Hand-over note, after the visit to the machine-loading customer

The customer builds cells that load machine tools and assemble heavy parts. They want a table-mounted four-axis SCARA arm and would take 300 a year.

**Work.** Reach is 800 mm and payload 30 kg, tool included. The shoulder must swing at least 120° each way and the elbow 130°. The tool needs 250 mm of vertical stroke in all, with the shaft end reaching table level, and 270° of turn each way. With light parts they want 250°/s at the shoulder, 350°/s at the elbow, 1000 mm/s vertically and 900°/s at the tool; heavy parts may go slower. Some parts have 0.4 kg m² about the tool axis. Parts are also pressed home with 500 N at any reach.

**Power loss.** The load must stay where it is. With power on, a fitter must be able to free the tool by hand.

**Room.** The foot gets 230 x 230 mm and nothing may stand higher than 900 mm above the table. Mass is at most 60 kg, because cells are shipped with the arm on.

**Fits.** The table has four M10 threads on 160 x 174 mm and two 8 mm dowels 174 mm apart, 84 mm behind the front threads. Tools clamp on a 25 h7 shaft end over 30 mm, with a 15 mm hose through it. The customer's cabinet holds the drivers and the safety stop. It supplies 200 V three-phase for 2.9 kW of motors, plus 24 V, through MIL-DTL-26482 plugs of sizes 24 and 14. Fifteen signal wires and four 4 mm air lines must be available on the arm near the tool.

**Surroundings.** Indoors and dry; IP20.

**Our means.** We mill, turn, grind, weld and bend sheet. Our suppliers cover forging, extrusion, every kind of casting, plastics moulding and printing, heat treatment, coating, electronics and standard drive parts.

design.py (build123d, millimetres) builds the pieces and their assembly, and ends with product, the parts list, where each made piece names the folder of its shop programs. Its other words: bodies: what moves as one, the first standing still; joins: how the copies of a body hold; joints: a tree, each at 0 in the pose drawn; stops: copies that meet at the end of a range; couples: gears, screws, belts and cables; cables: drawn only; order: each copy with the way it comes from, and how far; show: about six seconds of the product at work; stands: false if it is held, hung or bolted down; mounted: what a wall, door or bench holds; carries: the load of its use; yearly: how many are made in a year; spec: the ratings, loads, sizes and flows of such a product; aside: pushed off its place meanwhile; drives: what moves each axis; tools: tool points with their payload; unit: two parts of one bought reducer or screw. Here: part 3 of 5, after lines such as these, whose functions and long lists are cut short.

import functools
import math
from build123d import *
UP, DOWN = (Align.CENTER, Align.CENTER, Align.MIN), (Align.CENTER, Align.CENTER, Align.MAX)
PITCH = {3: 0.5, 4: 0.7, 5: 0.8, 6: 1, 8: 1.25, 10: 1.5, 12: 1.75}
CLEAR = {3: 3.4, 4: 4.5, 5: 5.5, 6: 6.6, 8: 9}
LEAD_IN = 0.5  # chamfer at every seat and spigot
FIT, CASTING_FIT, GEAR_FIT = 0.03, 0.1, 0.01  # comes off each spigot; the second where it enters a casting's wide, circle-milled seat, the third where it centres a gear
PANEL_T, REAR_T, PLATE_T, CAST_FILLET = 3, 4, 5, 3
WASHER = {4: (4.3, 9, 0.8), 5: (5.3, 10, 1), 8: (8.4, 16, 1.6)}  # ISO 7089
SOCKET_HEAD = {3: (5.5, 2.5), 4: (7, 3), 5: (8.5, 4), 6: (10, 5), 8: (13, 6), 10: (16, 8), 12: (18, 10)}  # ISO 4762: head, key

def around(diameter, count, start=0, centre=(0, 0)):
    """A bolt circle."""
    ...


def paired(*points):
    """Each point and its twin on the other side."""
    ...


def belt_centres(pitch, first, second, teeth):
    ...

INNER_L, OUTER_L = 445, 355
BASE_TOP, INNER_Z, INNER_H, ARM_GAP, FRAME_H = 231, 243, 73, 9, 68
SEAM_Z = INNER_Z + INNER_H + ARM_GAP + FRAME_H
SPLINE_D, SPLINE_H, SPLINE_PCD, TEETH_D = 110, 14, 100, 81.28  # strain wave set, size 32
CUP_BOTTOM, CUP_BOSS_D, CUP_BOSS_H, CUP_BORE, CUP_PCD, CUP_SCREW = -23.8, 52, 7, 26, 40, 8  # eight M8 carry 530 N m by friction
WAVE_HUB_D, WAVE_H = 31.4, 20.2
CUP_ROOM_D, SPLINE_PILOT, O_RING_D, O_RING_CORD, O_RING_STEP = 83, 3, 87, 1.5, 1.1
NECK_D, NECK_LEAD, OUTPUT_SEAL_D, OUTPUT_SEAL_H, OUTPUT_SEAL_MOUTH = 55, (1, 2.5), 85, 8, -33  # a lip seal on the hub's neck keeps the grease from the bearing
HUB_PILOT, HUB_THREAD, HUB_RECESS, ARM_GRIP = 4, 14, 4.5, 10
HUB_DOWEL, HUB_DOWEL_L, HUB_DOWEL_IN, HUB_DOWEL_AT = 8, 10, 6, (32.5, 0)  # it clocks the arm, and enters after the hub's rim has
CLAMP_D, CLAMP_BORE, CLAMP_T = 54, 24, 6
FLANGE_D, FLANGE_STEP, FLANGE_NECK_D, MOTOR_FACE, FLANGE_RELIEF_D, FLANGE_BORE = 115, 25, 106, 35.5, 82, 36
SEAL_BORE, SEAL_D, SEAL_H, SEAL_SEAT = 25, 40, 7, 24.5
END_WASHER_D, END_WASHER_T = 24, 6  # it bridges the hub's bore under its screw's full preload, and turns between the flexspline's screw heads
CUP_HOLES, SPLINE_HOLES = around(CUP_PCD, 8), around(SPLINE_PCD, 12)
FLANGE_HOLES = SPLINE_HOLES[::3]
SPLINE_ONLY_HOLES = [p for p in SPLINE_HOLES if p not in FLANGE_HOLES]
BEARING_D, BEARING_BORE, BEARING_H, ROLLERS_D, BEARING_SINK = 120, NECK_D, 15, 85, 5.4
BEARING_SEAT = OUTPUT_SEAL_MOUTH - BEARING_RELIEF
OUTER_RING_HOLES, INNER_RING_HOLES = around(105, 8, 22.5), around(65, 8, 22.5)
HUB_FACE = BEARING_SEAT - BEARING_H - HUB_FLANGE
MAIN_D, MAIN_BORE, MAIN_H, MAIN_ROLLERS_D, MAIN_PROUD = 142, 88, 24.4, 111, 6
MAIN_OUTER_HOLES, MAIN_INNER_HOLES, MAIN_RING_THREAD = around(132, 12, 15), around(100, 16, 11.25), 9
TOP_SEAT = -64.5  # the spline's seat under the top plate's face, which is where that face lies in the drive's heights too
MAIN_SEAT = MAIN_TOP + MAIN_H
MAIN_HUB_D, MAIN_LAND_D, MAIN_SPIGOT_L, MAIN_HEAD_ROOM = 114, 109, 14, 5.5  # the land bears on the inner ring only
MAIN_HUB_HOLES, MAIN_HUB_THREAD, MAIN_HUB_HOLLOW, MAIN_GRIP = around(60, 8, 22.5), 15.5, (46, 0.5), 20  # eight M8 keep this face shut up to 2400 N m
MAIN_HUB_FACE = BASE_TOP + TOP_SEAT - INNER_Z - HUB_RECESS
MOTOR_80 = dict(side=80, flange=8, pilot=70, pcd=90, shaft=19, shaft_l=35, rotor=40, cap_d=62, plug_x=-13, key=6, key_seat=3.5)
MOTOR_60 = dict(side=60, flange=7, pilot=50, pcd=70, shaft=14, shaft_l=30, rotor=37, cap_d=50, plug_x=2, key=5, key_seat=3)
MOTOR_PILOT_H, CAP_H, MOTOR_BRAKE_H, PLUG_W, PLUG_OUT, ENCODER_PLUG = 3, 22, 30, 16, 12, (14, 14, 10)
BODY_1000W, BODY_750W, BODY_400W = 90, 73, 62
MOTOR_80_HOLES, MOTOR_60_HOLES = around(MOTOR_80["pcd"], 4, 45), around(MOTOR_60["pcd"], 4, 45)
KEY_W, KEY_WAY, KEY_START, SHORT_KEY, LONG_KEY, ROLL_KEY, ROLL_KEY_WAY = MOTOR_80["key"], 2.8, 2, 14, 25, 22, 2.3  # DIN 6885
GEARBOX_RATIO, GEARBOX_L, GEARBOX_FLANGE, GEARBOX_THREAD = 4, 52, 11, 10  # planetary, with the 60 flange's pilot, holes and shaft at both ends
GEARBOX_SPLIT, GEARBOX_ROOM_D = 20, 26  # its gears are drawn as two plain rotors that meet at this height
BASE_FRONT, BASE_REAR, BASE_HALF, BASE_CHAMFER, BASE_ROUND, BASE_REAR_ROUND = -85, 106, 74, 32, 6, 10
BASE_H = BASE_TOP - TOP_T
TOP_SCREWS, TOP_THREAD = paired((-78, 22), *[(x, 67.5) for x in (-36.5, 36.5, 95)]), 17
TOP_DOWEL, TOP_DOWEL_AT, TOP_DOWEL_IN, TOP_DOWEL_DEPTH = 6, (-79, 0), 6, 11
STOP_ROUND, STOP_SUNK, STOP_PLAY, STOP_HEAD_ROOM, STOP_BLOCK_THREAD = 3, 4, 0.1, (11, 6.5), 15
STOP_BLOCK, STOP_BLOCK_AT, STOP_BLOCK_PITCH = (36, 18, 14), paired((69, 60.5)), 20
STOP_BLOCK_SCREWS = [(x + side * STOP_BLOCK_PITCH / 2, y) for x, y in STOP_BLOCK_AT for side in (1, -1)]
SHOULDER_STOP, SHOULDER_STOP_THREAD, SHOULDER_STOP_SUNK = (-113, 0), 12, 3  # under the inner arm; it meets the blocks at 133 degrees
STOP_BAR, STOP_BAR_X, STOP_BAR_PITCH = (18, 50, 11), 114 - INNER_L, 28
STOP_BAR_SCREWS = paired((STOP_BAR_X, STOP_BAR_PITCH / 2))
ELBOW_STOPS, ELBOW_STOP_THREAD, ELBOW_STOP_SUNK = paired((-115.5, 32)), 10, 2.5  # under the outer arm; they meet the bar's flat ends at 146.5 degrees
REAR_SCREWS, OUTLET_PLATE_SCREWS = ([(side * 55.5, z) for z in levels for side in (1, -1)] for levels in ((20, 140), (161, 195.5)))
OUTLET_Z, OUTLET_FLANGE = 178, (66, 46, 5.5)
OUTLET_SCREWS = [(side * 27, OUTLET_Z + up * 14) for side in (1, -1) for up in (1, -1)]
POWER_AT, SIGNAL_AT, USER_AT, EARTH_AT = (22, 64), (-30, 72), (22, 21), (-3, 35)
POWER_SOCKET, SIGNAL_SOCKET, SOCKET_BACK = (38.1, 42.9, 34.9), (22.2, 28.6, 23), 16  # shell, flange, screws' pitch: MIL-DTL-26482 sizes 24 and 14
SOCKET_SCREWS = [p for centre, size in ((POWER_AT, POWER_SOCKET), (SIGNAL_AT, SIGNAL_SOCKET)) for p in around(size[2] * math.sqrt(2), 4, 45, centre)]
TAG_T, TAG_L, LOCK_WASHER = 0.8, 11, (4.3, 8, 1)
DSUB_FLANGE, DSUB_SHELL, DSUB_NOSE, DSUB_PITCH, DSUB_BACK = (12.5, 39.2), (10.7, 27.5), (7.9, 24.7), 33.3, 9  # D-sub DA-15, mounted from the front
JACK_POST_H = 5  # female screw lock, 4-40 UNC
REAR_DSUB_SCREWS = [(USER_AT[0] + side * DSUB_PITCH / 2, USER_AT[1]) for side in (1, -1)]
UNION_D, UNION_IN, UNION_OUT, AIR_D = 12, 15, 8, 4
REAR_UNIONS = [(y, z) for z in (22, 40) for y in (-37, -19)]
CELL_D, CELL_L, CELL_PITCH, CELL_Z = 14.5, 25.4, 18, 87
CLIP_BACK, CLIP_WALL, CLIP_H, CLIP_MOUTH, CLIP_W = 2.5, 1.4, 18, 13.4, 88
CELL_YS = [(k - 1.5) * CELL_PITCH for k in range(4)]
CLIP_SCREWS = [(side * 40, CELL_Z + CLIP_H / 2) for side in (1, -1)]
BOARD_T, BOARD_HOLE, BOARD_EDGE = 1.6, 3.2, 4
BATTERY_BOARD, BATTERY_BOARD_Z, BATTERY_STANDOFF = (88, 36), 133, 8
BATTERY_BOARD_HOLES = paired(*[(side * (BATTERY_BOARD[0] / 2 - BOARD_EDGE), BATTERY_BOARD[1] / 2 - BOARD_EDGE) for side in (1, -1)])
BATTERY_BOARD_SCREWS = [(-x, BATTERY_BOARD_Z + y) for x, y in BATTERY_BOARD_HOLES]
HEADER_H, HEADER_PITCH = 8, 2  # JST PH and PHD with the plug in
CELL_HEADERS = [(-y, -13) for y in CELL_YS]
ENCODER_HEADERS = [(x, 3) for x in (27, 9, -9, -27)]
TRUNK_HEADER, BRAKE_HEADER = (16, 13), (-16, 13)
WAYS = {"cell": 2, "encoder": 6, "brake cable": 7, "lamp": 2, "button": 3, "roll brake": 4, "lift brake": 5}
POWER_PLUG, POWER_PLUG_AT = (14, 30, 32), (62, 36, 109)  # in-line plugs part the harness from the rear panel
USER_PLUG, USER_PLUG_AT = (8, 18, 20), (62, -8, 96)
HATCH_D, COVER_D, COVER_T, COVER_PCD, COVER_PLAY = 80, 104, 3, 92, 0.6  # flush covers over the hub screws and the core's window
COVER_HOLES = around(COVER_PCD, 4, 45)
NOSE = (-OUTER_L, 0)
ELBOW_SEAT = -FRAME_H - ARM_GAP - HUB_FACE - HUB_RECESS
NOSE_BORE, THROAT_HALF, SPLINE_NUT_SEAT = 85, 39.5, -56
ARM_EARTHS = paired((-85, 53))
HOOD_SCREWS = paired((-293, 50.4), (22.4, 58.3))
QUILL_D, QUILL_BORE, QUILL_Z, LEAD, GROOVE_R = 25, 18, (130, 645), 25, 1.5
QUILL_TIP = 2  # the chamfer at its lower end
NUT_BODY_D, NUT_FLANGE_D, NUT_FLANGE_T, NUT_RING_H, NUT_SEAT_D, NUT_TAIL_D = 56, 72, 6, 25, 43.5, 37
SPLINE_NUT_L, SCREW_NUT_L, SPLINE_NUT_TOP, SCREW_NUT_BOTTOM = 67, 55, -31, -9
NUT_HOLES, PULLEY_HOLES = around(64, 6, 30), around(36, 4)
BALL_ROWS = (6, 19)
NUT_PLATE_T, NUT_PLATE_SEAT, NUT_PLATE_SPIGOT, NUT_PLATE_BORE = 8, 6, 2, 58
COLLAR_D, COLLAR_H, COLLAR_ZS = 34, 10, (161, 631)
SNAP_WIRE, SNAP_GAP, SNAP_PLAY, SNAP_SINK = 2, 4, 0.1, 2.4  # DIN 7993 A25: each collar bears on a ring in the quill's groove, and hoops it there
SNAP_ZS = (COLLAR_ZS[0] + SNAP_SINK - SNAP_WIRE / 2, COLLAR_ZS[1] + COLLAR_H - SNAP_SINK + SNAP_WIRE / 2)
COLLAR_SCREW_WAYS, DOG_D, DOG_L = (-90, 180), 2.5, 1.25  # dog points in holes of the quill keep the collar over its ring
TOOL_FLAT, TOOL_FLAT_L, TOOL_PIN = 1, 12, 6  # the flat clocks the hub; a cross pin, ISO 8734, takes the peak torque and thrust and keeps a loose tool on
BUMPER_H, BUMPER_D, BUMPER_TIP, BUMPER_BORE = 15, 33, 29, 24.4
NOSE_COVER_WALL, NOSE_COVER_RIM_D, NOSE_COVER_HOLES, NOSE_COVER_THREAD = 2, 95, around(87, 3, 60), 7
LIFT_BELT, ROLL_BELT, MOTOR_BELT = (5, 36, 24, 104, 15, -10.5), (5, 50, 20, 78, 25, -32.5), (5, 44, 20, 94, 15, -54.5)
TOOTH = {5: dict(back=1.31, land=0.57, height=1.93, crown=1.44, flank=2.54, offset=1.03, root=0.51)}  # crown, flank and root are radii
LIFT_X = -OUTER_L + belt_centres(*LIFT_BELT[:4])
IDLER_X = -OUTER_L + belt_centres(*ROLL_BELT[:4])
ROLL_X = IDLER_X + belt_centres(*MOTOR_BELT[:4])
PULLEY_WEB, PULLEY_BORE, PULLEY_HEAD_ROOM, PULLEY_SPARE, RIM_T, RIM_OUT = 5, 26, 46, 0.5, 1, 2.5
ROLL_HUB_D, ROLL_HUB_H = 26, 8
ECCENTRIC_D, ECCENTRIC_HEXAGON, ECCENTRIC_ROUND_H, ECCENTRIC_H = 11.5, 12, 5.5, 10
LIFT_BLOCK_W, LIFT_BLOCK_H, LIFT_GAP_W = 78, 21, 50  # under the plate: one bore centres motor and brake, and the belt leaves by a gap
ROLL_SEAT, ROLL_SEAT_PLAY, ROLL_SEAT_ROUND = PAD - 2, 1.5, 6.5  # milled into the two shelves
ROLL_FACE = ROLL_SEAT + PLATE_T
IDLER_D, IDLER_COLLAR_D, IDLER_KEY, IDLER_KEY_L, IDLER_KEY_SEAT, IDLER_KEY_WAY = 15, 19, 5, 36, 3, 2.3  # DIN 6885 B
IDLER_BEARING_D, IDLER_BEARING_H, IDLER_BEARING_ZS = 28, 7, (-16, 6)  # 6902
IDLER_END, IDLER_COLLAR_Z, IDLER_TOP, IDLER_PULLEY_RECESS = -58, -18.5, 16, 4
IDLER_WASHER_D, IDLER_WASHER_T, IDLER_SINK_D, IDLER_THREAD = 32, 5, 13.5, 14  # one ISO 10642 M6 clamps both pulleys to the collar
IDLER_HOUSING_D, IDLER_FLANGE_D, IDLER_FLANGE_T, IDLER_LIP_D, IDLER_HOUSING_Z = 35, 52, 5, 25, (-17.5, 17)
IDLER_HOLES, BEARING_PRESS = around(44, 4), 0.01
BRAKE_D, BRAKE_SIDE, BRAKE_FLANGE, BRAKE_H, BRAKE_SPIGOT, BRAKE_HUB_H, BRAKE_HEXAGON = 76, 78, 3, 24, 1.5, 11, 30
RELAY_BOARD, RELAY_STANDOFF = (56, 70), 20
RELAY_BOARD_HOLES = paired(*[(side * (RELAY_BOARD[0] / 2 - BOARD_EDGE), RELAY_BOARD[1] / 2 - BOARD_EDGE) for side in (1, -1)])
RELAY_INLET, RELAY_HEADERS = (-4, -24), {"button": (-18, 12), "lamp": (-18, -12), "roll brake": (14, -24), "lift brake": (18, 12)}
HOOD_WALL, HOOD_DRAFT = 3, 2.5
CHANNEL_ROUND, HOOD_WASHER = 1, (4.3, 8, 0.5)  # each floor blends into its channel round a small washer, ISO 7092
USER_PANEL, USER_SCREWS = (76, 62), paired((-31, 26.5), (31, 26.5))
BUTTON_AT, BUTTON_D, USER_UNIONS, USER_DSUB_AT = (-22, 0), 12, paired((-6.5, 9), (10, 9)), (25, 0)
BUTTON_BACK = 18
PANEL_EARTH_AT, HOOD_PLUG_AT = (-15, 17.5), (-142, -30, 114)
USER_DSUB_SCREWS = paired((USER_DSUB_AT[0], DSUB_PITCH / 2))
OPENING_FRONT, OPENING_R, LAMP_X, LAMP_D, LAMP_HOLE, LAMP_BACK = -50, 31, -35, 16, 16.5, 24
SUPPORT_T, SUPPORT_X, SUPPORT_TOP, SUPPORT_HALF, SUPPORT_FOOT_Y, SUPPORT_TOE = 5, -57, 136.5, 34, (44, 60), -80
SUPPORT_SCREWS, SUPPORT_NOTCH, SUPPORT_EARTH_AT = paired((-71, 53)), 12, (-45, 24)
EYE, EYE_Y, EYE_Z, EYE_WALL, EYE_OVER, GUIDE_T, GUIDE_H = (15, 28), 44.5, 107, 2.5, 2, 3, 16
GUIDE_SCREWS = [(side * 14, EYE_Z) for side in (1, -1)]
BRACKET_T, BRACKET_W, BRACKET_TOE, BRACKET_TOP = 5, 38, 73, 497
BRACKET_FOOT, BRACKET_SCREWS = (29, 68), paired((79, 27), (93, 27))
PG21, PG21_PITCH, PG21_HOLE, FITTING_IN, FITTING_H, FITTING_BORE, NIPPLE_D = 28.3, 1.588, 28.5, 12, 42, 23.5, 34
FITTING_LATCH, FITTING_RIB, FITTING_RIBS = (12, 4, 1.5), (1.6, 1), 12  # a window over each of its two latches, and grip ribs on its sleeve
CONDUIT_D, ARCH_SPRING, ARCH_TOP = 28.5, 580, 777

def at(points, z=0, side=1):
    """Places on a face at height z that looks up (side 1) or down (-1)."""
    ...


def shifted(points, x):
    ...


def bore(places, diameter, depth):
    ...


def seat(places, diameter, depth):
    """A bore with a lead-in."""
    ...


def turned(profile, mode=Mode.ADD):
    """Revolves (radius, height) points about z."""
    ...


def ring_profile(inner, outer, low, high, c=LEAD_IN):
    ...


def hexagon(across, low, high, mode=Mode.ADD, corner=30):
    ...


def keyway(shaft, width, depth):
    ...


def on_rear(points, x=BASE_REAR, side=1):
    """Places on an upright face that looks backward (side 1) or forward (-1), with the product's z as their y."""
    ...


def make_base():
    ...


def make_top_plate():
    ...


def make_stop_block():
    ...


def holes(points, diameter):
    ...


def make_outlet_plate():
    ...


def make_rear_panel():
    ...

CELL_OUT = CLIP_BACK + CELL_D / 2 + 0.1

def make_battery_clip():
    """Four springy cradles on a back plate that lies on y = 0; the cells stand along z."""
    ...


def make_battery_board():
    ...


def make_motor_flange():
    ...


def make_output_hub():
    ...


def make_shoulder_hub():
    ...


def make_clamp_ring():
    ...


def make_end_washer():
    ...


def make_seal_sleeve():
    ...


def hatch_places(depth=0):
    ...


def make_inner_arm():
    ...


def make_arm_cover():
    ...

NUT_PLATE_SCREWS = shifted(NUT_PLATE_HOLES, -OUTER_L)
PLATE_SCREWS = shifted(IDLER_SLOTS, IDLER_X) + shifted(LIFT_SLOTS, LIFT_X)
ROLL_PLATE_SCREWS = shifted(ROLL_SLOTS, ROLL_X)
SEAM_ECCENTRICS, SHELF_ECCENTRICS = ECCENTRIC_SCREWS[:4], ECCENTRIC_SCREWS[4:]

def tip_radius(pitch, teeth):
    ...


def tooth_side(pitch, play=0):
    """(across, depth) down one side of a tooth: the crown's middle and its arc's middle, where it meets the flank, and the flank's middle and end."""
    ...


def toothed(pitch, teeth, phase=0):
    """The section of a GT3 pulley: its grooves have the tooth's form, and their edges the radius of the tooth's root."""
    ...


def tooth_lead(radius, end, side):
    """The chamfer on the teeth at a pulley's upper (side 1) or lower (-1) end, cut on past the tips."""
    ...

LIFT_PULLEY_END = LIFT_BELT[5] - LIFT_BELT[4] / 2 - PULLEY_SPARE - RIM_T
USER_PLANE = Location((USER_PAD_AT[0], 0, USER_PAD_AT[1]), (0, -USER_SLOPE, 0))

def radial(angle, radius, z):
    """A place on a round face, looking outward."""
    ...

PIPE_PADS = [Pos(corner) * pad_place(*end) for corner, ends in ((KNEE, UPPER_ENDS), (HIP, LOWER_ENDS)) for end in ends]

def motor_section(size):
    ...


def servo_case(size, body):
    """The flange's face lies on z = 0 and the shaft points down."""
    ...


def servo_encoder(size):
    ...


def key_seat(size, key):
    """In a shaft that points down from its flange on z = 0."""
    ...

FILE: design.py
def servo_rotor(size, body, key, end_screw=True):
    end, r, journal, magnets = -size["shaft_l"], size["shaft"] / 2, size["shaft"] / 2 + 3, size["rotor"] / 2
    with BuildPart() as rotor:
        turned([(0, end), (r - LEAD_IN, end), (r, end + LEAD_IN), (r, -MOTOR_PILOT_H), (journal, -MOTOR_PILOT_H), (journal, 12.1), (magnets, 12.1),
                (magnets, body - 12.1), (journal, body - 12.1), (journal, body - 1), (0, body - 1)])
        extrude(key_seat(size, key), size["key"], mode=Mode.SUBTRACT)
        if end_screw:
            bore(at([(0, 0)], end, -1), 6, 16)
    return rotor.part


def make_gearbox_case():
    """Its output flange's face lies on z = 0, like a motor's."""
    side, pilot = MOTOR_60["side"], MOTOR_60["pilot"]
    with BuildPart() as case:
        with BuildSketch(Plane.XY, Plane.XY.offset(GEARBOX_L - GEARBOX_FLANGE)):
            RectangleRounded(side, side, 4)
        extrude(amount=GEARBOX_FLANGE)
        Cylinder(side / 2 - 1, GEARBOX_L, align=UP)
        Cylinder(pilot / 2, MOTOR_PILOT_H, align=DOWN)
        chamfer(case.edges().group_by(Axis.Z)[0], LEAD_IN)
        seat(at([(0, 0)], GEARBOX_L), pilot + FIT, MOTOR_PILOT_H + 1)
        bore(at([(0, 0)], GEARBOX_L - 8), GEARBOX_ROOM_D + 0.1, GEARBOX_L - 12)
        bore(at([(0, 0)], GEARBOX_L), MOTOR_60["shaft"] + 8.1, GEARBOX_L + MOTOR_PILOT_H)
        bore(at(MOTOR_60_HOLES, GEARBOX_L) + at(MOTOR_60_HOLES, 0, -1), 5, GEARBOX_THREAD)
    return case.part


def make_gearbox_input():
    shaft, top, room = MOTOR_60["shaft"], GEARBOX_L - MOTOR_PILOT_H - 1, GEARBOX_ROOM_D / 2
    with BuildPart() as sun:
        turned([(shaft / 2, GEARBOX_SPLIT + 0.1), (room, GEARBOX_SPLIT + 0.1), (room, GEARBOX_L - 8.1), (shaft / 2 + 4, GEARBOX_L - 8.1), (shaft / 2 + 4, top),
                (shaft / 2 + LEAD_IN, top), (shaft / 2, top - LEAD_IN)])
        keyway(shaft, MOTOR_60["key"], ROLL_KEY_WAY)
    return sun.part


def make_gearbox_output():
    end, r, room = -MOTOR_60["shaft_l"], MOTOR_60["shaft"] / 2, GEARBOX_ROOM_D / 2
    with BuildPart() as carrier:
        turned([(0, end), (r - LEAD_IN, end), (r, end + LEAD_IN), (r, -MOTOR_PILOT_H), (r + 4, -MOTOR_PILOT_H), (r + 4, 4.1), (room, 4.1), (room, GEARBOX_SPLIT), (0, GEARBOX_SPLIT)])
        extrude(key_seat(MOTOR_60, ROLL_KEY), MOTOR_60["key"], mode=Mode.SUBTRACT)
    return carrier.part


def make_roll_motor_brake():
    with BuildPart() as brake:
        extrude(motor_section(MOTOR_60), MOTOR_BRAKE_H)
        with Locations((-8, -MOTOR_60["side"] / 2 - 3, MOTOR_BRAKE_H / 2)):
            Box(12, 6, 10)
    return brake.part


def make_circular_spline():
    with BuildPart() as ring:
        turned([(0.501 * TEETH_D, 0), *ring_profile(0, SPLINE_D, 0, SPLINE_H, 1)[1:5], (0.501 * TEETH_D, SPLINE_H)])  # its fine teeth are drawn smooth
        bore(at(SPLINE_HOLES, SPLINE_H), CLEAR[5], SPLINE_H)
    return ring.part


def make_flexspline():
    r, t, low, boss = 0.4965 * TEETH_D, 1, CUP_BOTTOM, CUP_BOSS_D / 2
    with BuildPart() as cup:
        turned([(CUP_BORE / 2, low), (boss, low), (boss, low + t / 2), (r - 4 * t, low + t / 2), (r - t / 2, low + 4 * t), (r - t / 2, -t), (r, 0), (r, SPLINE_H),
                (r - 1.5 * t, SPLINE_H), (r - 1.5 * t, low + 4.5 * t), (r - 4.5 * t, low + 1.5 * t), (boss, low + 1.5 * t), (boss, low + CUP_BOSS_H), (CUP_BORE / 2, low + CUP_BOSS_H)])
        bore(at(CUP_HOLES, low + CUP_BOSS_H), CLEAR[CUP_SCREW], CUP_BOSS_H)
    return cup.part


def make_wave_generator():
    r, race, shaft, top = 0.475 * TEETH_D, 0.41 * TEETH_D, MOTOR_80["shaft"], SPLINE_H - 0.3
    with BuildPart() as plug:
        turned([(shaft / 2, 0), (r, 0), (r, top), (race + 2.3, top), (race + 2.3, SPLINE_H / 2), (race - 2.3, SPLINE_H / 2), (race - 2.3, top),
                (WAVE_HUB_D / 2, top), (WAVE_HUB_D / 2, WAVE_H), (shaft / 2, WAVE_H)])
        with Locations(*at(around(2 * race, 23), SPLINE_H / 2)):
            Sphere(2.85)
        keyway(shaft, KEY_W, KEY_WAY)
    return plug.part


def roller_ring(inner, bore_d, outside_d, rollers_d, height):
    """One ring of a crossed roller bearing; the rollers are drawn as one ridge on the inner ring."""
    p, h, mid, ring = rollers_d / 2, 4.25, height / 2, ring_profile(bore_d, outside_d, 0, height, 0.75)
    if inner:
        turned([*ring[5:], ring[0], (p - 0.25, 0), (p - 0.25, mid - h), (p, mid - h), (p + h, mid), (p, mid + h), (p - 0.25, mid + h), (p - 0.25, height)])
    else:
        turned([(p + 0.25, 0), *ring[1:5], (p + 0.25, height), (p + 0.25, mid + h), (p + 0.25 + h, mid), (p + 0.25, mid - h)])


def make_outer_ring():
    with BuildPart() as ring:
        roller_ring(False, BEARING_BORE, BEARING_D, ROLLERS_D, BEARING_H)
        bore(at(OUTER_RING_HOLES, BEARING_H), CLEAR[5], BEARING_H)
        bore(at(OUTER_RING_HOLES, BEARING_H), 9.5, BEARING_SINK)
    return ring.part


def make_inner_ring():
    with BuildPart() as ring:
        roller_ring(True, BEARING_BORE, BEARING_D, ROLLERS_D, BEARING_H)
        bore(at(INNER_RING_HOLES, BEARING_H), 5, BEARING_H)
    return ring.part


def shoulder_bearing_ring(inner):
    with BuildPart() as ring:
        roller_ring(inner, MAIN_BORE, MAIN_D, MAIN_ROLLERS_D, MAIN_H)
        if inner:
            bore(at(MAIN_INNER_HOLES, MAIN_H), 5, MAIN_RING_THREAD)
        else:
            bore(at(MAIN_OUTER_HOLES, MAIN_H), CLEAR[5], MAIN_H)
    return ring.part


def shaft_seal(bore_d, outside_d, w):
    """Its air side lies on z = 0."""
    r, h = bore_d / 2, (outside_d - bore_d) / 2
    case = [(0.93, 0), (1, 0.1), (1, 0.9), (0.93, 1), (0.76, 1), (0.72, 0.95), (0.72, 0.28)]
    lip = [(0.3, 0.28), (0.25, 0.42), (0.3, 0.56), (0.4, 0.66), (0.36, 0.88), (0.3, 0.95), (0.23, 0.95), (0, 0.72), (0.205, 0.28), (0.22, 0)]
    with BuildPart() as seal:
        turned([(r + a * h, b * w) for a, b in case] + [(r + a * w, b * w) for a, b in lip])
    return seal.part


def make_o_ring():
    with BuildPart() as ring:
        Torus((O_RING_D - O_RING_CORD) / 2, O_RING_CORD / 2)
    return ring.part


def parallel_key(width, length):
    """It lies along z, with its underside on x = 0."""
    with BuildPart() as key:
        with BuildSketch(Plane.YZ):
            SlotOverall(length, width, rotation=90)
        extrude(amount=width)
    return key.part


def make_idler_key():
    with BuildPart() as key:
        Box(IDLER_KEY, IDLER_KEY, IDLER_KEY_L, align=(Align.MIN, Align.CENTER, Align.MIN))
    return key.part

def make_snap_ring():
    gap = math.degrees(2 * math.asin(SNAP_GAP / QUILL_D))
    with BuildPart() as ring:
        Torus(QUILL_D / 2, SNAP_WIRE / 2, major_angle=360 - gap, rotation=(0, 0, gap / 2))
    return ring.part


def make_quill():
    low, high = QUILL_Z
    with BuildPart() as quill:  # its helical ball groove is left plain, like a thread
        turned([(QUILL_BORE / 2, low), (QUILL_D / 2 - QUILL_TIP, low), (QUILL_D / 2, low + QUILL_TIP), (QUILL_D / 2, high - 1), (QUILL_D / 2 - 1, high), (QUILL_BORE / 2, high)])
        bore(at(around(QUILL_D + 1.4, 4, 45), high), 2 * GROOVE_R, high - low)
        bore([radial(a, QUILL_D / 2, z + COLLAR_H / 2) for z in COLLAR_ZS for a in COLLAR_SCREW_WAYS], DOG_D + 0.1, DOG_L + 0.5)
        with Locations(*[(0, 0, z) for z in SNAP_ZS]):
            Torus((QUILL_D + SNAP_PLAY) / 2, (SNAP_WIRE + SNAP_PLAY) / 2, mode=Mode.SUBTRACT)
        with Locations((QUILL_D / 2, 0, COLLAR_ZS[0] - BUMPER_H / 2)):
            Box(2 * TOOL_FLAT, QUILL_D, TOOL_FLAT_L, mode=Mode.SUBTRACT)
        bore([radial(90, QUILL_D / 2, COLLAR_ZS[0] - BUMPER_H * 2 / 3)], TOOL_PIN, QUILL_D)
    return quill.part


def ball_rows(r):
    return [p for z in BALL_ROWS for p in ((r, z - 2.2), (r + 2.2, z), (r, z + 2.2))]


def make_nut_ring():
    """The flanged outer ring of a rotating nut; the flange lies from z = 0 up, on the pulley's side."""
    r = NUT_SEAT_D / 2 + 0.1
    with BuildPart() as ring:
        turned([(r, 0), *ball_rows(r), (r, NUT_RING_H), (NUT_BODY_D / 2 - LEAD_IN, NUT_RING_H), (NUT_BODY_D / 2, NUT_RING_H - LEAD_IN), (NUT_BODY_D / 2, NUT_FLANGE_T),
                (NUT_FLANGE_D / 2, NUT_FLANGE_T), (NUT_FLANGE_D / 2, LEAD_IN), (NUT_FLANGE_D / 2 - LEAD_IN, 0)])
        bore(at(NUT_HOLES, NUT_FLANGE_T), CLEAR[4], NUT_FLANGE_T)
    return ring.part


SPLINE_NUT_OUT, SCREW_NUT_OUT = SPLINE_NUT_TOP - SPLINE_NUT_SEAT - NUT_FLANGE_T, NUT_PLATE_SEAT - SCREW_NUT_BOTTOM


def rotating_nut(length, out, splined):
    """In its ring's coordinates: the pulley's seat stands out below the flange."""
    r, inner = NUT_SEAT_D / 2, QUILL_D / 2 + 0.03
    with BuildPart() as nut:
        turned([(inner, -out), (r - LEAD_IN, -out), (r, LEAD_IN - out), *ball_rows(r), (r, NUT_RING_H), (NUT_TAIL_D / 2, NUT_RING_H), (NUT_TAIL_D / 2, length - out), (inner, length - out)])
        bore(at(PULLEY_HOLES, -out, -1), 5, 9)
        if splined:  # rows of balls in the straight grooves
            with Locations(*at(around(QUILL_D + 1.4, 4, 45), 4 - out)):
                Cylinder(GROOVE_R - 0.03, length - 8, align=UP)
    return nut.part


def timing_belt(pitch, first, second, teeth, width, _):
    """Round a pulley at the origin and one on +x, with a tooth on -x."""
    tooth, centres = TOOTH[pitch], belt_centres(pitch, first, second, teeth)
    r1, r2 = first * pitch / math.tau, second * pitch / math.tau
    a = math.asin((r1 - r2) / centres)
    wrap, run = r1 * (math.pi / 2 + a), centres * math.cos(a)

    def point(s, h):
        s = (s + teeth * pitch / 2) % (teeth * pitch) - teeth * pitch / 2
        side, s = math.copysign(1, s), abs(s)
        if s < wrap:
            return -(r1 + h) * math.cos(s / r1), side * (r1 + h) * math.sin(s / r1), 0
        if s < wrap + run:
            return (r1 + h) * math.sin(a) + (s - wrap) * math.cos(a), side * ((r1 + h) * math.cos(a) - (s - wrap) * math.sin(a)), 0
        turn = math.pi / 2 - a - (s - wrap - run) / r2
        return centres + (r2 + h) * math.cos(turn), side * (r2 + h) * math.sin(turn), 0

    half = [(u, -tooth["land"] - depth) for u, depth in [*tooth_side(pitch)[:3], (tooth["flank"] - tooth["offset"] + tooth["root"] / 3, 0)]]
    inside = [point(k * pitch + u, h) for k in range(teeth) for u, h in [(-u, h) for u, h in half[:0:-1]] + half]
    back = lambda s: point(s, tooth["back"])
    with BuildPart() as belt:
        with BuildLine() as outside:
            ThreePointArc(back(-wrap), back(0), back(wrap))
            Line(back(wrap), back(wrap + run))
            ThreePointArc(back(wrap + run), (centres + r2 + tooth["back"], 0), back(-wrap - run))
            Line(back(-wrap - run), back(-wrap))
        extrude(Face(outside.wire(), [Wire.make_polygon(inside)]), width / 2, both=True)
    return belt.part


def bought_pulley(belt, end, shaft, key, rims=(1, -1), hub=None):
    """The pulley at the belt's front (end 1) or rear (2), about the belt's middle; rims: its flanges, above and below. A hub stands on top."""
    pitch, teeth, half = belt[0], belt[end], belt[4] / 2 + PULLEY_SPARE
    r = tip_radius(pitch, teeth)
    with BuildPart() as pulley:
        extrude(toothed(pitch, teeth, 180 / teeth * (belt[3] % 2) * (end - 1)), half, both=True)
        for side in (1, -1):
            if side in rims:
                with Locations(*at([(0, 0)], side * half, side)):
                    Cylinder(r + RIM_OUT, RIM_T, align=UP)
            else:
                turned(tooth_lead(r, side * half, side), Mode.SUBTRACT)
        if hub:
            with Locations((0, 0, half + RIM_T)):
                Cylinder(hub[0] / 2, hub[1], align=UP)
            bore([radial(a, hub[0] / 2, half + RIM_T + hub[1] / 2) for a in (0, 90)], 4, hub[0] / 2 - 5)
        Cylinder(shaft / 2, 100, mode=Mode.SUBTRACT)
        keyway(shaft, *key)
    return pulley.part


ROLL_SET_SCREW_Z = MOTOR_BELT[5] + MOTOR_BELT[4] / 2 + PULLEY_SPARE + RIM_T + ROLL_HUB_H / 2
ROLL_SET_SCREWS = (0, MOTOR_60["shaft"] / 2 + MOTOR_60["key"] - MOTOR_60["key_seat"]), (90, MOTOR_60["shaft"] / 2)  # way and tip: on the key, and on the shaft
IDLER_WASHER_Z = MOTOR_BELT[5] - MOTOR_BELT[4] / 2 - PULLEY_SPARE + IDLER_PULLEY_RECESS


def make_idler_wheel():
    """Its one flange carries the motor belt down into the arm; the roll pulley's one flange guides the belt's other edge."""
    with BuildPart() as wheel:
        add(bought_pulley(MOTOR_BELT, 1, IDLER_D, (IDLER_KEY, IDLER_KEY_WAY), rims=[-1]))
        bore(at([(0, 0)], IDLER_WASHER_Z - MOTOR_BELT[5]), 2 * tip_radius(*MOTOR_BELT[:2]) - 14, IDLER_PULLEY_RECESS + RIM_T)
    return wheel.part


def make_brake_body():
    """Its spigot stands over z = 0 and its square flange lies under it; armature and coil hang below the disc. Drawn released."""
    with BuildPart() as body:
        with BuildSketch():
            RectangleRounded(BRAKE_SIDE, BRAKE_SIDE, 6)
            holes(MOTOR_80_HOLES, CLEAR[5])
        extrude(amount=-BRAKE_FLANGE)
        Cylinder(BRAKE_D / 2, BRAKE_H, align=DOWN)
        Cylinder(MOTOR_80["pilot"] / 2, BRAKE_SPIGOT, align=UP)
        bore(at([(0, 0)], BRAKE_SPIGOT), 46, BRAKE_SPIGOT + BRAKE_FLANGE)
        bore(at([(0, 0)], -BRAKE_FLANGE), BRAKE_D - 12, 4.2)
        bore(at([(0, 0)]), 38, BRAKE_H)
    return body.part


def make_brake_disc():
    with BuildPart() as disc:
        with Locations((0, 0, -BRAKE_FLANGE - 0.1)):
            Cylinder(BRAKE_D / 2 - 7, 4, align=DOWN)
        hexagon(BRAKE_HEXAGON + FIT, -BRAKE_H, 0, Mode.SUBTRACT)
    return disc.part


def make_brake_hub():
    """The disc slides on its hexagon, which has a lead-in at its lower end."""
    shaft, r = MOTOR_80["shaft"], BRAKE_HEXAGON / 2
    with BuildPart() as hub:
        hexagon(BRAKE_HEXAGON, -BRAKE_HUB_H, 0)
        turned([(shaft / 2, 0), (shaft / 2, -BRAKE_HUB_H), (r - 1, -BRAKE_HUB_H), (r + 3, 2 - BRAKE_HUB_H), (r + 3, 0)], Mode.INTERSECT)
        keyway(shaft, KEY_W, KEY_WAY)
    return hub.part


def ball_bearing_ring(inner):
    r, h = 9.6, IDLER_BEARING_H
    with BuildPart() as ring:
        if inner:
            turned([(IDLER_D / 2, 0), (r, 0), (r, h), (IDLER_D / 2, h)])
        else:
            turned([(r + 0.1, 0), *ring_profile(0, IDLER_BEARING_D, 0, h, 0.3)[1:5], (r + 0.1, h)])
    return ring.part


def circlip(groove, width, thickness, gap):
    """width is positive on a shaft and negative in a bore."""
    with BuildPart() as clip:
        with BuildSketch():
            Circle(groove / 2 + max(width, 0))
            Circle(groove / 2 + min(width, 0), mode=Mode.SUBTRACT)
            Rectangle(gap, groove, align=(Align.CENTER, Align.MAX), mode=Mode.SUBTRACT)
        extrude(amount=thickness)
    return clip.part


# ================= Bought: fittings, sockets and fasteners
def make_conduit_fitting():
    with BuildPart() as fitting:
        turned([(0, -FITTING_IN), (PG21 / 2, -FITTING_IN), (PG21 / 2, 0), (17, 0), (17, 12), (18.5, 13), (18.5, 24), (17, 26), (16, FITTING_H), (0, FITTING_H)])
        hexagon(35, 0, 8)
        with Locations(*[radial(360 * k / FITTING_RIBS, 15.8, 31) for k in range(FITTING_RIBS)]):
            Box(12, FITTING_RIB[0], 0.5 + FITTING_RIB[1], align=UP)
        with Locations(*[radial(a, 18.5, 18.5) for a in (90, -90)]):
            Box(FITTING_LATCH[1], FITTING_LATCH[0], FITTING_LATCH[2], align=DOWN, mode=Mode.SUBTRACT)
        bore(at([(0, 0)], FITTING_H), CONDUIT_D + 0.3, 24)
        bore(at([(0, 0)], FITTING_H), FITTING_BORE, FITTING_H + FITTING_IN)
    return fitting.part


def nut(thread, across, height):
    with BuildPart() as hex_nut:
        hexagon(across, 0, height)
        bore(at([(0, 0)], height), thread, height)
    return hex_nut.part


STEM = [(0, 0), (3, 0), (3, -2), (3.8, -2), (3.8, -3), (0, -3)]  # keeps a collar or a cap in its body


def make_air_union():
    with BuildPart() as union:
        turned([(AIR_D / 2, -UNION_IN), (UNION_D / 2, -UNION_IN), (UNION_D / 2, 0), (5.5, 0), (5.5, UNION_OUT), (AIR_D / 2, UNION_OUT)])
        hexagon(14, 0, 4)
        bore(at([(0, 0)], UNION_OUT), AIR_D + 0.2, UNION_OUT + UNION_IN)
        turned([(r, UNION_OUT + z) for r, z in STEM], Mode.SUBTRACT)
    return union.part


def make_union_collar():
    with BuildPart() as collar:
        Cylinder(5, 3, align=UP)
        turned(STEM)
        Cylinder(AIR_D / 2 + 0.1, 10, mode=Mode.SUBTRACT)
    return collar.part


def washer(bore_d, outside, thickness):
    with BuildPart() as ring:
        Cylinder(outside / 2, thickness, align=UP)
        bore(at([(0, 0)], thickness), bore_d, thickness)
    return ring.part


def insert(thread, outside, length):
    with BuildPart() as bush:
        Cylinder(outside / 2, length, align=DOWN)
        bore(at([(0, 0)]), thread, length)
    return bush.part


def make_lamp():
    with BuildPart() as lamp:
        Cylinder(11, 2.5, align=UP)
        Cylinder(LAMP_D / 2, LAMP_BACK, align=DOWN)
        turned([(r, 2.5 + z) for r, z in STEM], Mode.SUBTRACT)
    return lamp.part


def make_lamp_lens():
    with BuildPart() as lens:
        Cylinder(10, 12, align=UP)
        fillet(lens.edges().group_by(Axis.Z)[-1], 8.5)
        turned(STEM)
    return lens.part


def make_button():
    with BuildPart() as button:
        Cylinder(7, 1.5, align=UP)
        Cylinder(BUTTON_D / 2, BUTTON_BACK, align=DOWN)
        turned([(r, 1.5 + z) for r, z in STEM], Mode.SUBTRACT)
    return button.part


def make_button_cap():
    with BuildPart() as cap:
        Cylinder(5, 4, align=UP)
        fillet(cap.edges().group_by(Axis.Z)[-1], 1.5)
        turned(STEM)
    return cap.part


def make_dsub():
    with BuildPart() as socket:
        with BuildSketch():
            RectangleRounded(*DSUB_FLANGE, 1.5)
            holes(paired((0, DSUB_PITCH / 2)), 3.2)
        extrude(amount=1)
        with BuildSketch(Plane.XY.offset(-DSUB_BACK)):
            RectangleRounded(*DSUB_SHELL, 2)
        extrude(amount=DSUB_BACK)
        with BuildSketch(Plane.XY.offset(1)) as shell:
            Trapezoid(*DSUB_NOSE[::-1], 80, rotation=90)
            fillet(shell.vertices(), 2)
        extrude(amount=6)
        bore(at([(1.4, 2.74 * (k - 3)) for k in range(7)] + [(-1.4, 2.74 * (k - 3.5)) for k in range(8)], 7), 1.1, 4)
    return socket.part


def make_jack_post():
    with BuildPart() as post:
        hexagon(5, 0, JACK_POST_H)
        Cylinder(1.5, 5, align=DOWN)
        bore(at([(0, 0)], JACK_POST_H), 2.85, 4)
    return post.part


def round_socket(size, rings, pin):
    """A flanged inlet with a keyed shell and pins; rings: (circle, contacts). The middle pin is the earth, and stands further out."""
    shell, flange, pitch = size
    with BuildPart() as socket:
        with BuildSketch():
            RectangleRounded(flange, flange, 2.5)
            holes(around(pitch * math.sqrt(2), 4, 45), 3.2)
        extrude(amount=2)
        Cylinder(shell / 2, 10, align=UP)
        Cylinder(shell / 2, SOCKET_BACK, align=DOWN)
        bore(at([(0, 0)], 10), shell - 3, 8)
        with Locations((0, shell / 2 - 1.7, 2)):
            Box(2, 1.5, 8, align=UP)
        with Locations(*at([p for circle, count in rings for p in around(circle, count)], 2)):
            Cylinder(pin / 2, 5, align=UP)
        Cylinder(pin / 2, 8.5, align=UP)
    return socket.part


def inline_plug(size):
    """A mated pair along z, with its latch, drawn as one piece."""
    with BuildPart() as plug:
        Box(*size)
        chamfer(plug.edges().filter_by(Axis.Z).group_by(Axis.X)[0], 1.5)  # the corners that key it
        with Locations((size[0] / 2, 0, 0)):
            Box(3, size[1] / 4, size[2] / 2)
    return plug.part


def header(ways, rows=1):
    with BuildPart() as plug:
        Box(HEADER_PITCH * (ways + 1) - 0.1, 4 + 0.5 * rows, HEADER_H, align=UP)
        with Locations((0, 2.5, HEADER_H)):  # the key's slot
            Box(HEADER_PITCH * (ways - 1), 1.4, 4, align=DOWN, mode=Mode.SUBTRACT)
    return plug.part


def make_cell():
    with BuildPart() as cell:
        Cylinder(CELL_D / 2, CELL_L - 1.2, align=UP)
        Cylinder(2.8, CELL_L, align=UP)
    return cell.part


def make_earth_tag():
    with BuildPart() as tag:
        with BuildSketch():
            Circle(4)
            Rectangle(4, TAG_L, align=(Align.CENTER, Align.MIN))
            holes([(0, 0)], 4.3)
        extrude(amount=TAG_T)
        with Locations((0, TAG_L - 2.5, 0)):
            Box(4, 5, 4, align=UP)
    return tag.part


def standoff(thread, across, length, stud=0):
    with BuildPart() as post:
        hexagon(across, 0, length)
        bore(at([(0, 0)], length), thread, min(2 * thread, length - 2) if stud else length)
        if stud:
            Cylinder(thread / 2, stud, align=DOWN)
    return post.part


def dowel(diameter, length):
    with BuildPart() as pin:
        Cylinder(diameter / 2, length, align=UP)
        chamfer(pin.edges().filter_by(GeomType.CIRCLE), 0.1 * diameter)
    return pin.part


@functools.cache
def screw(name):
    """A hexagon socket screw by its standard's name."""
    standard, size = name.split(" M")
    d, length = map(int, size.split("x"))
    r, tip = d / 2, 0.6 * PITCH[d]
    head, key, top = {"ISO4762": ([(r, 0), (SOCKET_HEAD[d][0] / 2, 0), (SOCKET_HEAD[d][0] / 2, 0.9 * d), (0.45 * SOCKET_HEAD[d][0], d)], SOCKET_HEAD[d][1], d),
                      "ISO7380": ([(r, 0), (0.95 * d, 0), (0.95 * d, 0.08 * d), (0.86 * d, 0.22 * d), (0.42 * d, 0.55 * d)], 0.625 * d, 0.55 * d),
                      "ISO10642": ([(r, -0.62 * d), (1.12 * d, 0)], 2 * d / 3, 0),
                      "ISO4026": ([(r, 0)], d / 2, 0), "ISO4028": ([(r, 0)], d / 2, 0)}[standard]
    dog = [(DOG_D / 2, -length), (DOG_D / 2, DOG_L - length), (r, DOG_L - length)]
    with BuildPart() as fastener:
        turned([(0, -length), *(dog if standard == "ISO4028" else [(r - tip, -length), (r, tip - length)]), *head, (0, top)])
        hexagon(key, top - 0.4 * d, top, Mode.SUBTRACT)
    return fastener.part


# ================= Places
SHOULDER = Location((0, 0, BASE_TOP + TOP_SEAT), (180, 0, 0))
INNER = Pos(0, 0, INNER_Z)
OUTER = Pos(-INNER_L, 0, SEAM_Z)
ELBOW = OUTER * Pos(0, 0, ELBOW_SEAT)
DRIVES = (SHOULDER, ELBOW)
QUILL = Pos(-INNER_L - OUTER_L, 0, 0)
FLIP = Rot(180, 0, 0)
SPLINE_NUT = OUTER * Pos(*NOSE, SPLINE_NUT_SEAT + NUT_FLANGE_T) * FLIP
SCREW_NUT = OUTER * Pos(*NOSE, NUT_PLATE_SEAT)
SPLINE_PULLEY_AT, SCREW_PULLEY_AT = OUTER * Pos(*NOSE, SPLINE_NUT_TOP), OUTER * Pos(*NOSE, SCREW_NUT_BOTTOM) * FLIP
IDLER, LIFT, ROLL = OUTER * Pos(IDLER_X, 0, 0), OUTER * Pos(LIFT_X, 0, 0), OUTER * Pos(ROLL_X, 0, 0)
SHOULDER_MOTOR, ELBOW_MOTOR = (drive * Pos(0, 0, MOTOR_FACE) for drive in DRIVES)
LIFT_MOTOR, GEARBOX = LIFT * Pos(0, 0, PLATE_T), ROLL * Pos(0, 0, ROLL_FACE)
ROLL_MOTOR = GEARBOX * Pos(0, 0, GEARBOX_L)
ECCENTRICS = [OUTER * p * Rot(0, 0, math.copysign(90, p.position.Y)) for p in at(SEAM_ECCENTRICS) + at(SHELF_ECCENTRICS, ROLL_SEAT)]  # at mid throw, turned inward
GUIDE_X = SUPPORT_X + SUPPORT_T
USER = OUTER * USER_PLANE * Pos(0, 0, PANEL_T)
REAR_X = BASE_REAR + REAR_T
UNIONS = on_rear(REAR_UNIONS, REAR_X) + [USER * p for p in at(USER_UNIONS)]
UNION_BACKS = on_rear(REAR_UNIONS) + [USER * p for p in at(USER_UNIONS, -PANEL_T)]
BUTTON, LAMP = USER * Pos(*BUTTON_AT), OUTER * Pos(LAMP_X, 0, SUPPORT_TOP)
BATTERY_BOARD_AT = on_rear([(0, BATTERY_BOARD_Z)], BASE_REAR - BATTERY_STANDOFF, -1)[0]
RELAY_BOARD_AT = IDLER * Pos(0, 0, PLATE_T + RELAY_STANDOFF)
CELLS = [Pos(BASE_REAR - CELL_OUT, y, CELL_Z) for y in CELL_YS]
FITTINGS = [Pos(0, 0, BRACKET_TOP), OUTER * Pos(0, 0, SUPPORT_TOP)]
COVERS = [INNER * hatch for hatch in hatch_places(COVER_T)]
PAINTED_EARTHS = [USER * Location((*PANEL_EARTH_AT, -PANEL_T), (180, 0, 90)), OUTER * on_rear([SUPPORT_EARTH_AT], SUPPORT_X, -1)[0]]  # a second serrated washer under each bites through the paint
EARTHS = [on_rear([EARTH_AT], BASE_REAR, -1)[0], *[OUTER * Location((x, y, 0), (0, 0, 90)) for x, y in ARM_EARTHS], *[p * Pos(0, 0, LOCK_WASHER[2]) for p in PAINTED_EARTHS]]
EARTH_HEADS = [tag * Pos(0, 0, TAG_T + LOCK_WASHER[2]) for tag in EARTHS]
INLINE_PLUGS = [Pos(POWER_PLUG_AT), Pos(USER_PLUG_AT), OUTER * Location(HOOD_PLUG_AT, (0, -90, 0))]
BRAKE, BRAKE_HUB = LIFT * Pos(0, 0, -LIFT_BLOCK_H), LIFT * Pos(0, 0, LIFT_PULLEY_END)
IDLER_WASHER_AT = IDLER * Pos(0, 0, IDLER_WASHER_Z) * FLIP
SHOULDER_STOP_AT, ELBOW_STOPS_AT = at([SHOULDER_STOP], INNER_Z, -1)[0], [OUTER * p for p in at(ELBOW_STOPS, -FRAME_H, -1)]
HOOD_SEATS = [OUTER * p for p in at(HOOD_SCREWS, HOOD_WALL)]
STOP_BLOCK_Z, STOP_BAR_Z = BASE_TOP - STOP_SUNK, INNER_Z + INNER_H - STOP_SUNK
WASHERS = {
    "Shoulder hub washer": (8, [SHOULDER * p for p in at(MAIN_HUB_HOLES, MAIN_HUB_FACE - MAIN_GRIP, -1)]),
    "Hub washer": (5, [ELBOW * p for p in at(INNER_RING_HOLES, HUB_FACE - ARM_GRIP, -1)]),
    "Plate washer": (4, [OUTER * p for p in at(PLATE_SCREWS, PLATE_T)]),
    "Roll plate washer": (5, [OUTER * p for p in at(ROLL_PLATE_SCREWS, ROLL_FACE)]),
    "Outlet washer": (4, on_rear(OUTLET_SCREWS, REAR_X + OUTLET_FLANGE[2])),
    "Pipe washer": (4, [pad * Pos(0, 0, BRACKET_T) for pad in PIPE_PADS]),
}


def on_washers(name):
    size, places = WASHERS[name]
    return [place * Pos(0, 0, WASHER[size][2]) for place in places]


# Each set of screws: its standard, and where the heads bear. Cap screws are class 12.9; all that clamp metal to metal, but the earth screws,
# are set with medium threadlocker: M3 at 1.2 N m, M4 at 4, M5 at 8, M6 at 13, M8 at 32, the stop bolts at 40, the M4 set screws at 1.5.
# Those that clamp plastic or end in its inserts go in dry, at 0.6
SCREWS = {
    "Outer ring screw": ("ISO4762 M5x35", at(MAIN_OUTER_HOLES, BASE_TOP + MAIN_PROUD)),
    "Inner ring screw": ("ISO4762 M5x12", [SHOULDER * p for p in at(MAIN_INNER_HOLES, MAIN_HUB_FACE + MAIN_HEAD_ROOM, -1)]),
    "Bearing screw": ("ISO4762 M5x20", [ELBOW * p for p in at(OUTER_RING_HOLES, BEARING_SEAT - BEARING_H + BEARING_SINK, -1)]),
    "Flexspline screw": ("ISO4762 M8x25", [d * p for d in DRIVES for p in at(CUP_HOLES, CUP_BOTTOM + CUP_BOSS_H + CLAMP_T)]),
    "Circular spline screw": ("ISO4762 M5x25", [d * p for d in DRIVES for p in at(SPLINE_ONLY_HOLES, SPLINE_H)]),
    "Flange screw": ("ISO4762 M5x35", [d * p for d in DRIVES for p in at(FLANGE_HOLES, FLANGE_STEP)]),
    "Motor screw": ("ISO4762 M5x16", [m * p for m in (SHOULDER_MOTOR, ELBOW_MOTOR) for p in at(MOTOR_80_HOLES, MOTOR_80["flange"])]),
    "Shaft end screw": ("ISO4762 M6x16", [d * Pos(0, 0, -END_WASHER_T) * FLIP for d in DRIVES] + [BRAKE_HUB * Pos(0, 0, -BRAKE_HUB_H - END_WASHER_T) * FLIP]),
    "Shoulder hub screw": ("ISO4762 M8x35", on_washers("Shoulder hub washer")),
    "Hub screw": ("ISO4762 M5x30", on_washers("Hub washer")),
    "Top plate screw": ("ISO4762 M6x45", at(TOP_SCREWS, BASE_TOP)),
    "Stop block screw": ("ISO4762 M6x20", at(STOP_BLOCK_SCREWS, STOP_BLOCK_Z + STOP_BLOCK[2] - STOP_HEAD_ROOM[1])),
    "Stop bar screw": ("ISO4762 M6x16", at(STOP_BAR_SCREWS, STOP_BAR_Z + STOP_BAR[2] - STOP_HEAD_ROOM[1])),
    "Shoulder stop bolt": ("ISO4762 M12x20", [SHOULDER_STOP_AT * Pos(0, 0, -SHOULDER_STOP_SUNK)]),
    "Elbow stop bolt": ("ISO4762 M10x25", [p * Pos(0, 0, -ELBOW_STOP_SUNK) for p in ELBOW_STOPS_AT]),
    "Cover screw": ("ISO10642 M3x8", [c * p for c in COVERS for p in at(COVER_HOLES, COVER_T - 0.04)]),
    "Spline nut screw": ("ISO7380 M4x16", [SPLINE_NUT * p for p in at(NUT_HOLES, 0, -1)]),
    "Screw nut screw": ("ISO4762 M4x14", [SCREW_NUT * p for p in at(NUT_HOLES, NUT_FLANGE_T)]),
    "Pulley screw": ("ISO4762 M5x12", [pulley * p for pulley in (SPLINE_PULLEY_AT, SCREW_PULLEY_AT) for p in at(PULLEY_HOLES, PULLEY_WEB)]),
    "Nut plate screw": ("ISO4762 M4x16", [OUTER * p for p in at(NUT_PLATE_SCREWS, NUT_PLATE_T)]),
    "Plate screw": ("ISO4762 M4x14", on_washers("Plate washer")),
    "Idler housing screw": ("ISO4762 M4x10", [IDLER * p for p in at(IDLER_HOLES, PLATE_T + IDLER_FLANGE_T)]),
    "Idler end screw": ("ISO10642 M6x16", [IDLER_WASHER_AT * Pos(0, 0, IDLER_WASHER_T - 0.03)]),
    "Lift motor screw": ("ISO4762 M5x16", [LIFT_MOTOR * p for p in at(MOTOR_80_HOLES, MOTOR_80["flange"])]),
    "Brake screw": ("ISO4762 M5x12", [BRAKE * p for p in at(MOTOR_80_HOLES, -BRAKE_FLANGE, -1)]),
    "Roll motor screw": ("ISO4762 M5x16", [ROLL_MOTOR * p for p in at(MOTOR_60_HOLES, MOTOR_60["flange"])]),
    "Gearbox screw": ("ISO10642 M5x12", [ROLL * p for p in at(MOTOR_60_HOLES, ROLL_SEAT + 0.05, -1)]),
    "Eccentric screw": ("ISO4762 M4x20", [p * Pos(0, 0, ECCENTRIC_H) for p in ECCENTRICS]),
    "Guide screw": ("ISO7380 M4x8", [OUTER * p for p in on_rear(GUIDE_SCREWS, GUIDE_X + GUIDE_T)]),
    "Roll plate screw": ("ISO4762 M5x16", on_washers("Roll plate washer")),
    "Pulley set screw": ("ISO4026 M4x6", [ROLL * radial(a, tip + 6, ROLL_SET_SCREW_Z) for a, tip in ROLL_SET_SCREWS]),
    "Collar screw": ("ISO4028 M4x5", [QUILL * radial(a, QUILL_D / 2 - DOG_L + 5, z + COLLAR_H / 2) for z in COLLAR_ZS for a in COLLAR_SCREW_WAYS]),
    "Support screw": ("ISO4762 M5x16", [OUTER * p for p in at(SUPPORT_SCREWS, SUPPORT_T)]),
    "Hood screw": ("ISO4762 M4x12", [p * Pos(0, 0, HOOD_WASHER[2]) for p in HOOD_SEATS]),
    "Nose cover screw": ("ISO7380 M3x8", [OUTER * p for p in at(shifted(NOSE_COVER_HOLES, -OUTER_L), -FRAME_H - NOSE_COVER_WALL, -1)]),
    "User panel screw": ("ISO7380 M3x8", [USER * p for p in at(USER_SCREWS)]),
    "Socket screw": ("ISO7380 M3x6", on_rear(SOCKET_SCREWS, REAR_X + 2)),
    "Clip screw": ("ISO7380 M3x6", on_rear(CLIP_SCREWS, BASE_REAR - CLIP_BACK, -1)),
    "Board screw": ("ISO7380 M3x6", [BATTERY_BOARD_AT * p for p in at(BATTERY_BOARD_HOLES, BOARD_T)] + [RELAY_BOARD_AT * p for p in at(RELAY_BOARD_HOLES, BOARD_T)]),
    "Earth screw": ("ISO7380 M4x6", [EARTH_HEADS[0], EARTH_HEADS[3]]),
    "Arm earth screw": ("ISO7380 M4x10", [*EARTH_HEADS[1:3], EARTH_HEADS[4]]),
    "Rear panel screw": ("ISO7380 M4x10", on_rear(REAR_SCREWS + OUTLET_PLATE_SCREWS, REAR_X)),
    "Outlet screw": ("ISO4762 M4x10", on_washers("Outlet washer")),

    "Bracket screw": ("ISO4762 M5x12", at(BRACKET_SCREWS, BASE_TOP + BRACKET_T)),
    "Pipe screw": ("ISO7380 M4x10", on_washers("Pipe washer")),
}


def placed(places, piece):
    return [place * piece for place in places]


def screws(name):
    return placed(SCREWS[name][1], screw(SCREWS[name][0]))


def washers(name):
    return placed(WASHERS[name][1], washer(*WASHER[WASHERS[name][0]]))


if __name__ == "__main__":
    motor_key = lambda motor, length, size=MOTOR_80: motor * Pos(size["shaft"] / 2 - size["key_seat"], 0, KEY_START + length / 2 - size["shaft_l"])
    on_board = lambda place, points: [place * p for p in at(points, BOARD_T)]
    on_relay_board = lambda name: RELAY_BOARD_AT * Pos(*RELAY_HEADERS[name], BOARD_T)
    shoulder_bearing, elbow_bearing = SHOULDER * Pos(0, 0, MAIN_SEAT) * FLIP, ELBOW * Pos(0, 0, BEARING_SEAT) * FLIP
    idler_bearings = [IDLER * Pos(0, 0, z) for z in IDLER_BEARING_ZS]
    assembly = Compound(children=[
        Location() * make_base(),  # Base-1
        Pos(0, 0, BASE_TOP) * make_top_plate(),  # Top plate-1
        Pos(*TOP_DOWEL_AT, BASE_H - TOP_DOWEL_DEPTH) * dowel(TOP_DOWEL, 16),  # Dowel-1
        *placed(at(STOP_BLOCK_AT, STOP_BLOCK_Z), make_stop_block()),  # Stop block
        on_rear([(0, 0)])[0] * make_rear_panel(),  # Rear panel-1
        on_rear([(0, 0)])[0] * make_outlet_plate(),  # Outlet plate-1
        on_rear([POWER_AT], REAR_X)[0] * round_socket(POWER_SOCKET, [(25, 12), (13, 6)], 2.4),  # Power socket-1
        on_rear([SIGNAL_AT], REAR_X)[0] * round_socket(SIGNAL_SOCKET, [(13, 12), (6.6, 6)], 1),  # Signal socket-1
        *placed([on_rear([USER_AT], REAR_X)[0] * Rot(0, 0, 90), USER * Pos(*USER_DSUB_AT)], make_dsub()),  # User socket
        *placed(on_rear(REAR_DSUB_SCREWS, REAR_X + 1) + [USER * p for p in at(USER_DSUB_SCREWS, 1)], make_jack_post()),  # Jack post
        INLINE_PLUGS[0] * inline_plug(POWER_PLUG),  # Power plug-1
        *placed(INLINE_PLUGS[1:], inline_plug(USER_PLUG)),  # User plug
        *placed(UNIONS, make_air_union()),  # Air union
        *placed([u * Pos(0, 0, UNION_OUT) for u in UNIONS], make_union_collar()),  # Air union collar
        *placed([u * FLIP for u in UNION_BACKS], nut(UNION_D, 14, 3)),  # Air union nut
        *placed(EARTHS, make_earth_tag()),  # Earth tag
        *placed([e * Pos(0, 0, TAG_T) for e in EARTHS] + PAINTED_EARTHS, washer(*LOCK_WASHER)),  # Earth washer
        Location((BASE_REAR, 0, CELL_Z), (0, 0, 90)) * make_battery_clip(),  # Battery clip-1
        *placed(CELLS, make_cell()),  # Encoder battery
        *placed(on_rear(BATTERY_BOARD_SCREWS, BASE_REAR, -1), standoff(3, 5.5, BATTERY_STANDOFF, 4)),  # Short standoff
        BATTERY_BOARD_AT * make_battery_board(),  # Battery board-1
        *placed(on_board(BATTERY_BOARD_AT, CELL_HEADERS) + on_board(RELAY_BOARD_AT, [RELAY_HEADERS["lamp"]]), header(WAYS["cell"])),  # Two-way plug
        on_relay_board("button") * header(WAYS["button"]),  # Three-way plug-1
        on_relay_board("roll brake") * header(WAYS["roll brake"]),  # Four-way plug-1
        on_relay_board("lift brake") * header(WAYS["lift brake"]),  # Five-way plug-1
        *placed(on_board(BATTERY_BOARD_AT, ENCODER_HEADERS), header(WAYS["encoder"])),  # Six-way plug
        *placed(on_board(BATTERY_BOARD_AT, [BRAKE_HEADER]) + on_board(RELAY_BOARD_AT, [RELAY_INLET]), header(WAYS["brake cable"])),  # Seven-way plug
        on_board(BATTERY_BOARD_AT, [TRUNK_HEADER])[0] * header(9, 2),  # Trunk plug-1
        shoulder_bearing * shoulder_bearing_ring(False),  # Shoulder bearing outer ring-1
        shoulder_bearing * shoulder_bearing_ring(True),  # Shoulder bearing inner ring-1
        SHOULDER * make_shoulder_hub(),  # Shoulder hub-1
        elbow_bearing * make_outer_ring(),  # Bearing outer ring-1
        elbow_bearing * make_inner_ring(),  # Bearing inner ring-1
        ELBOW * make_output_hub(),  # Output hub-1
        *placed([d * Pos(*HUB_DOWEL_AT, face + HUB_DOWEL_IN) * FLIP for d, face in zip(DRIVES, (MAIN_HUB_FACE, HUB_FACE))], dowel(HUB_DOWEL, HUB_DOWEL_L)),  # Hub dowel
        *placed([d * Pos(0, 0, OUTPUT_SEAL_MOUTH) for d in DRIVES], shaft_seal(NECK_D, OUTPUT_SEAL_D, OUTPUT_SEAL_H)),  # Output seal
        SHOULDER * make_circular_spline(),  # Shoulder circular spline-1
        SHOULDER * make_flexspline(),  # Shoulder flexspline-1
        SHOULDER * make_wave_generator(),  # Shoulder wave generator-1
        ELBOW * make_circular_spline(),  # Elbow circular spline-1
        ELBOW * make_flexspline(),  # Elbow flexspline-1
        ELBOW * make_wave_generator(),  # Elbow wave generator-1
        *placed([d * Pos(0, 0, CUP_BOTTOM + CUP_BOSS_H) for d in DRIVES], make_clamp_ring()),  # Clamp ring
        *placed([d * Pos(0, 0, z) for d in DRIVES for z in (-O_RING_STEP / 2, SPLINE_H + O_RING_STEP / 2)], make_o_ring()),  # O-ring
        *placed(DRIVES, make_motor_flange()),  # Motor flange
        *placed([d * Pos(0, 0, SEAL_SEAT + SEAL_H) * FLIP for d in DRIVES], shaft_seal(SEAL_BORE, SEAL_D, SEAL_H)),  # Shaft seal
        *placed([d * Pos(0, 0, WAVE_H) for d in DRIVES], make_seal_sleeve()),  # Seal sleeve
        *placed([motor_key(m, SHORT_KEY) for m in (SHOULDER_MOTOR, ELBOW_MOTOR)], parallel_key(KEY_W, SHORT_KEY)),  # Wave generator key
        *placed([p * Pos(0, 0, -END_WASHER_T) for p in SCREWS["Shaft end screw"][1]], make_end_washer()),  # End washer
        SHOULDER_MOTOR * servo_case(MOTOR_80, BODY_1000W),  # Shoulder motor-1
        SHOULDER_MOTOR * servo_rotor(MOTOR_80, BODY_1000W, SHORT_KEY),  # Shoulder rotor-1
        SHOULDER_MOTOR * Pos(0, 0, BODY_1000W) * servo_encoder(MOTOR_80),  # Shoulder encoder-1
        ELBOW_MOTOR * servo_case(MOTOR_80, BODY_750W),  # Elbow motor-1
        ELBOW_MOTOR * servo_rotor(MOTOR_80, BODY_750W, SHORT_KEY),  # Elbow rotor-1
        ELBOW_MOTOR * Pos(0, 0, BODY_750W) * servo_encoder(MOTOR_80),  # Elbow encoder-1
        INNER * make_inner_arm(),  # Inner arm-1
        *placed(COVERS, make_arm_cover()),  # Arm cover
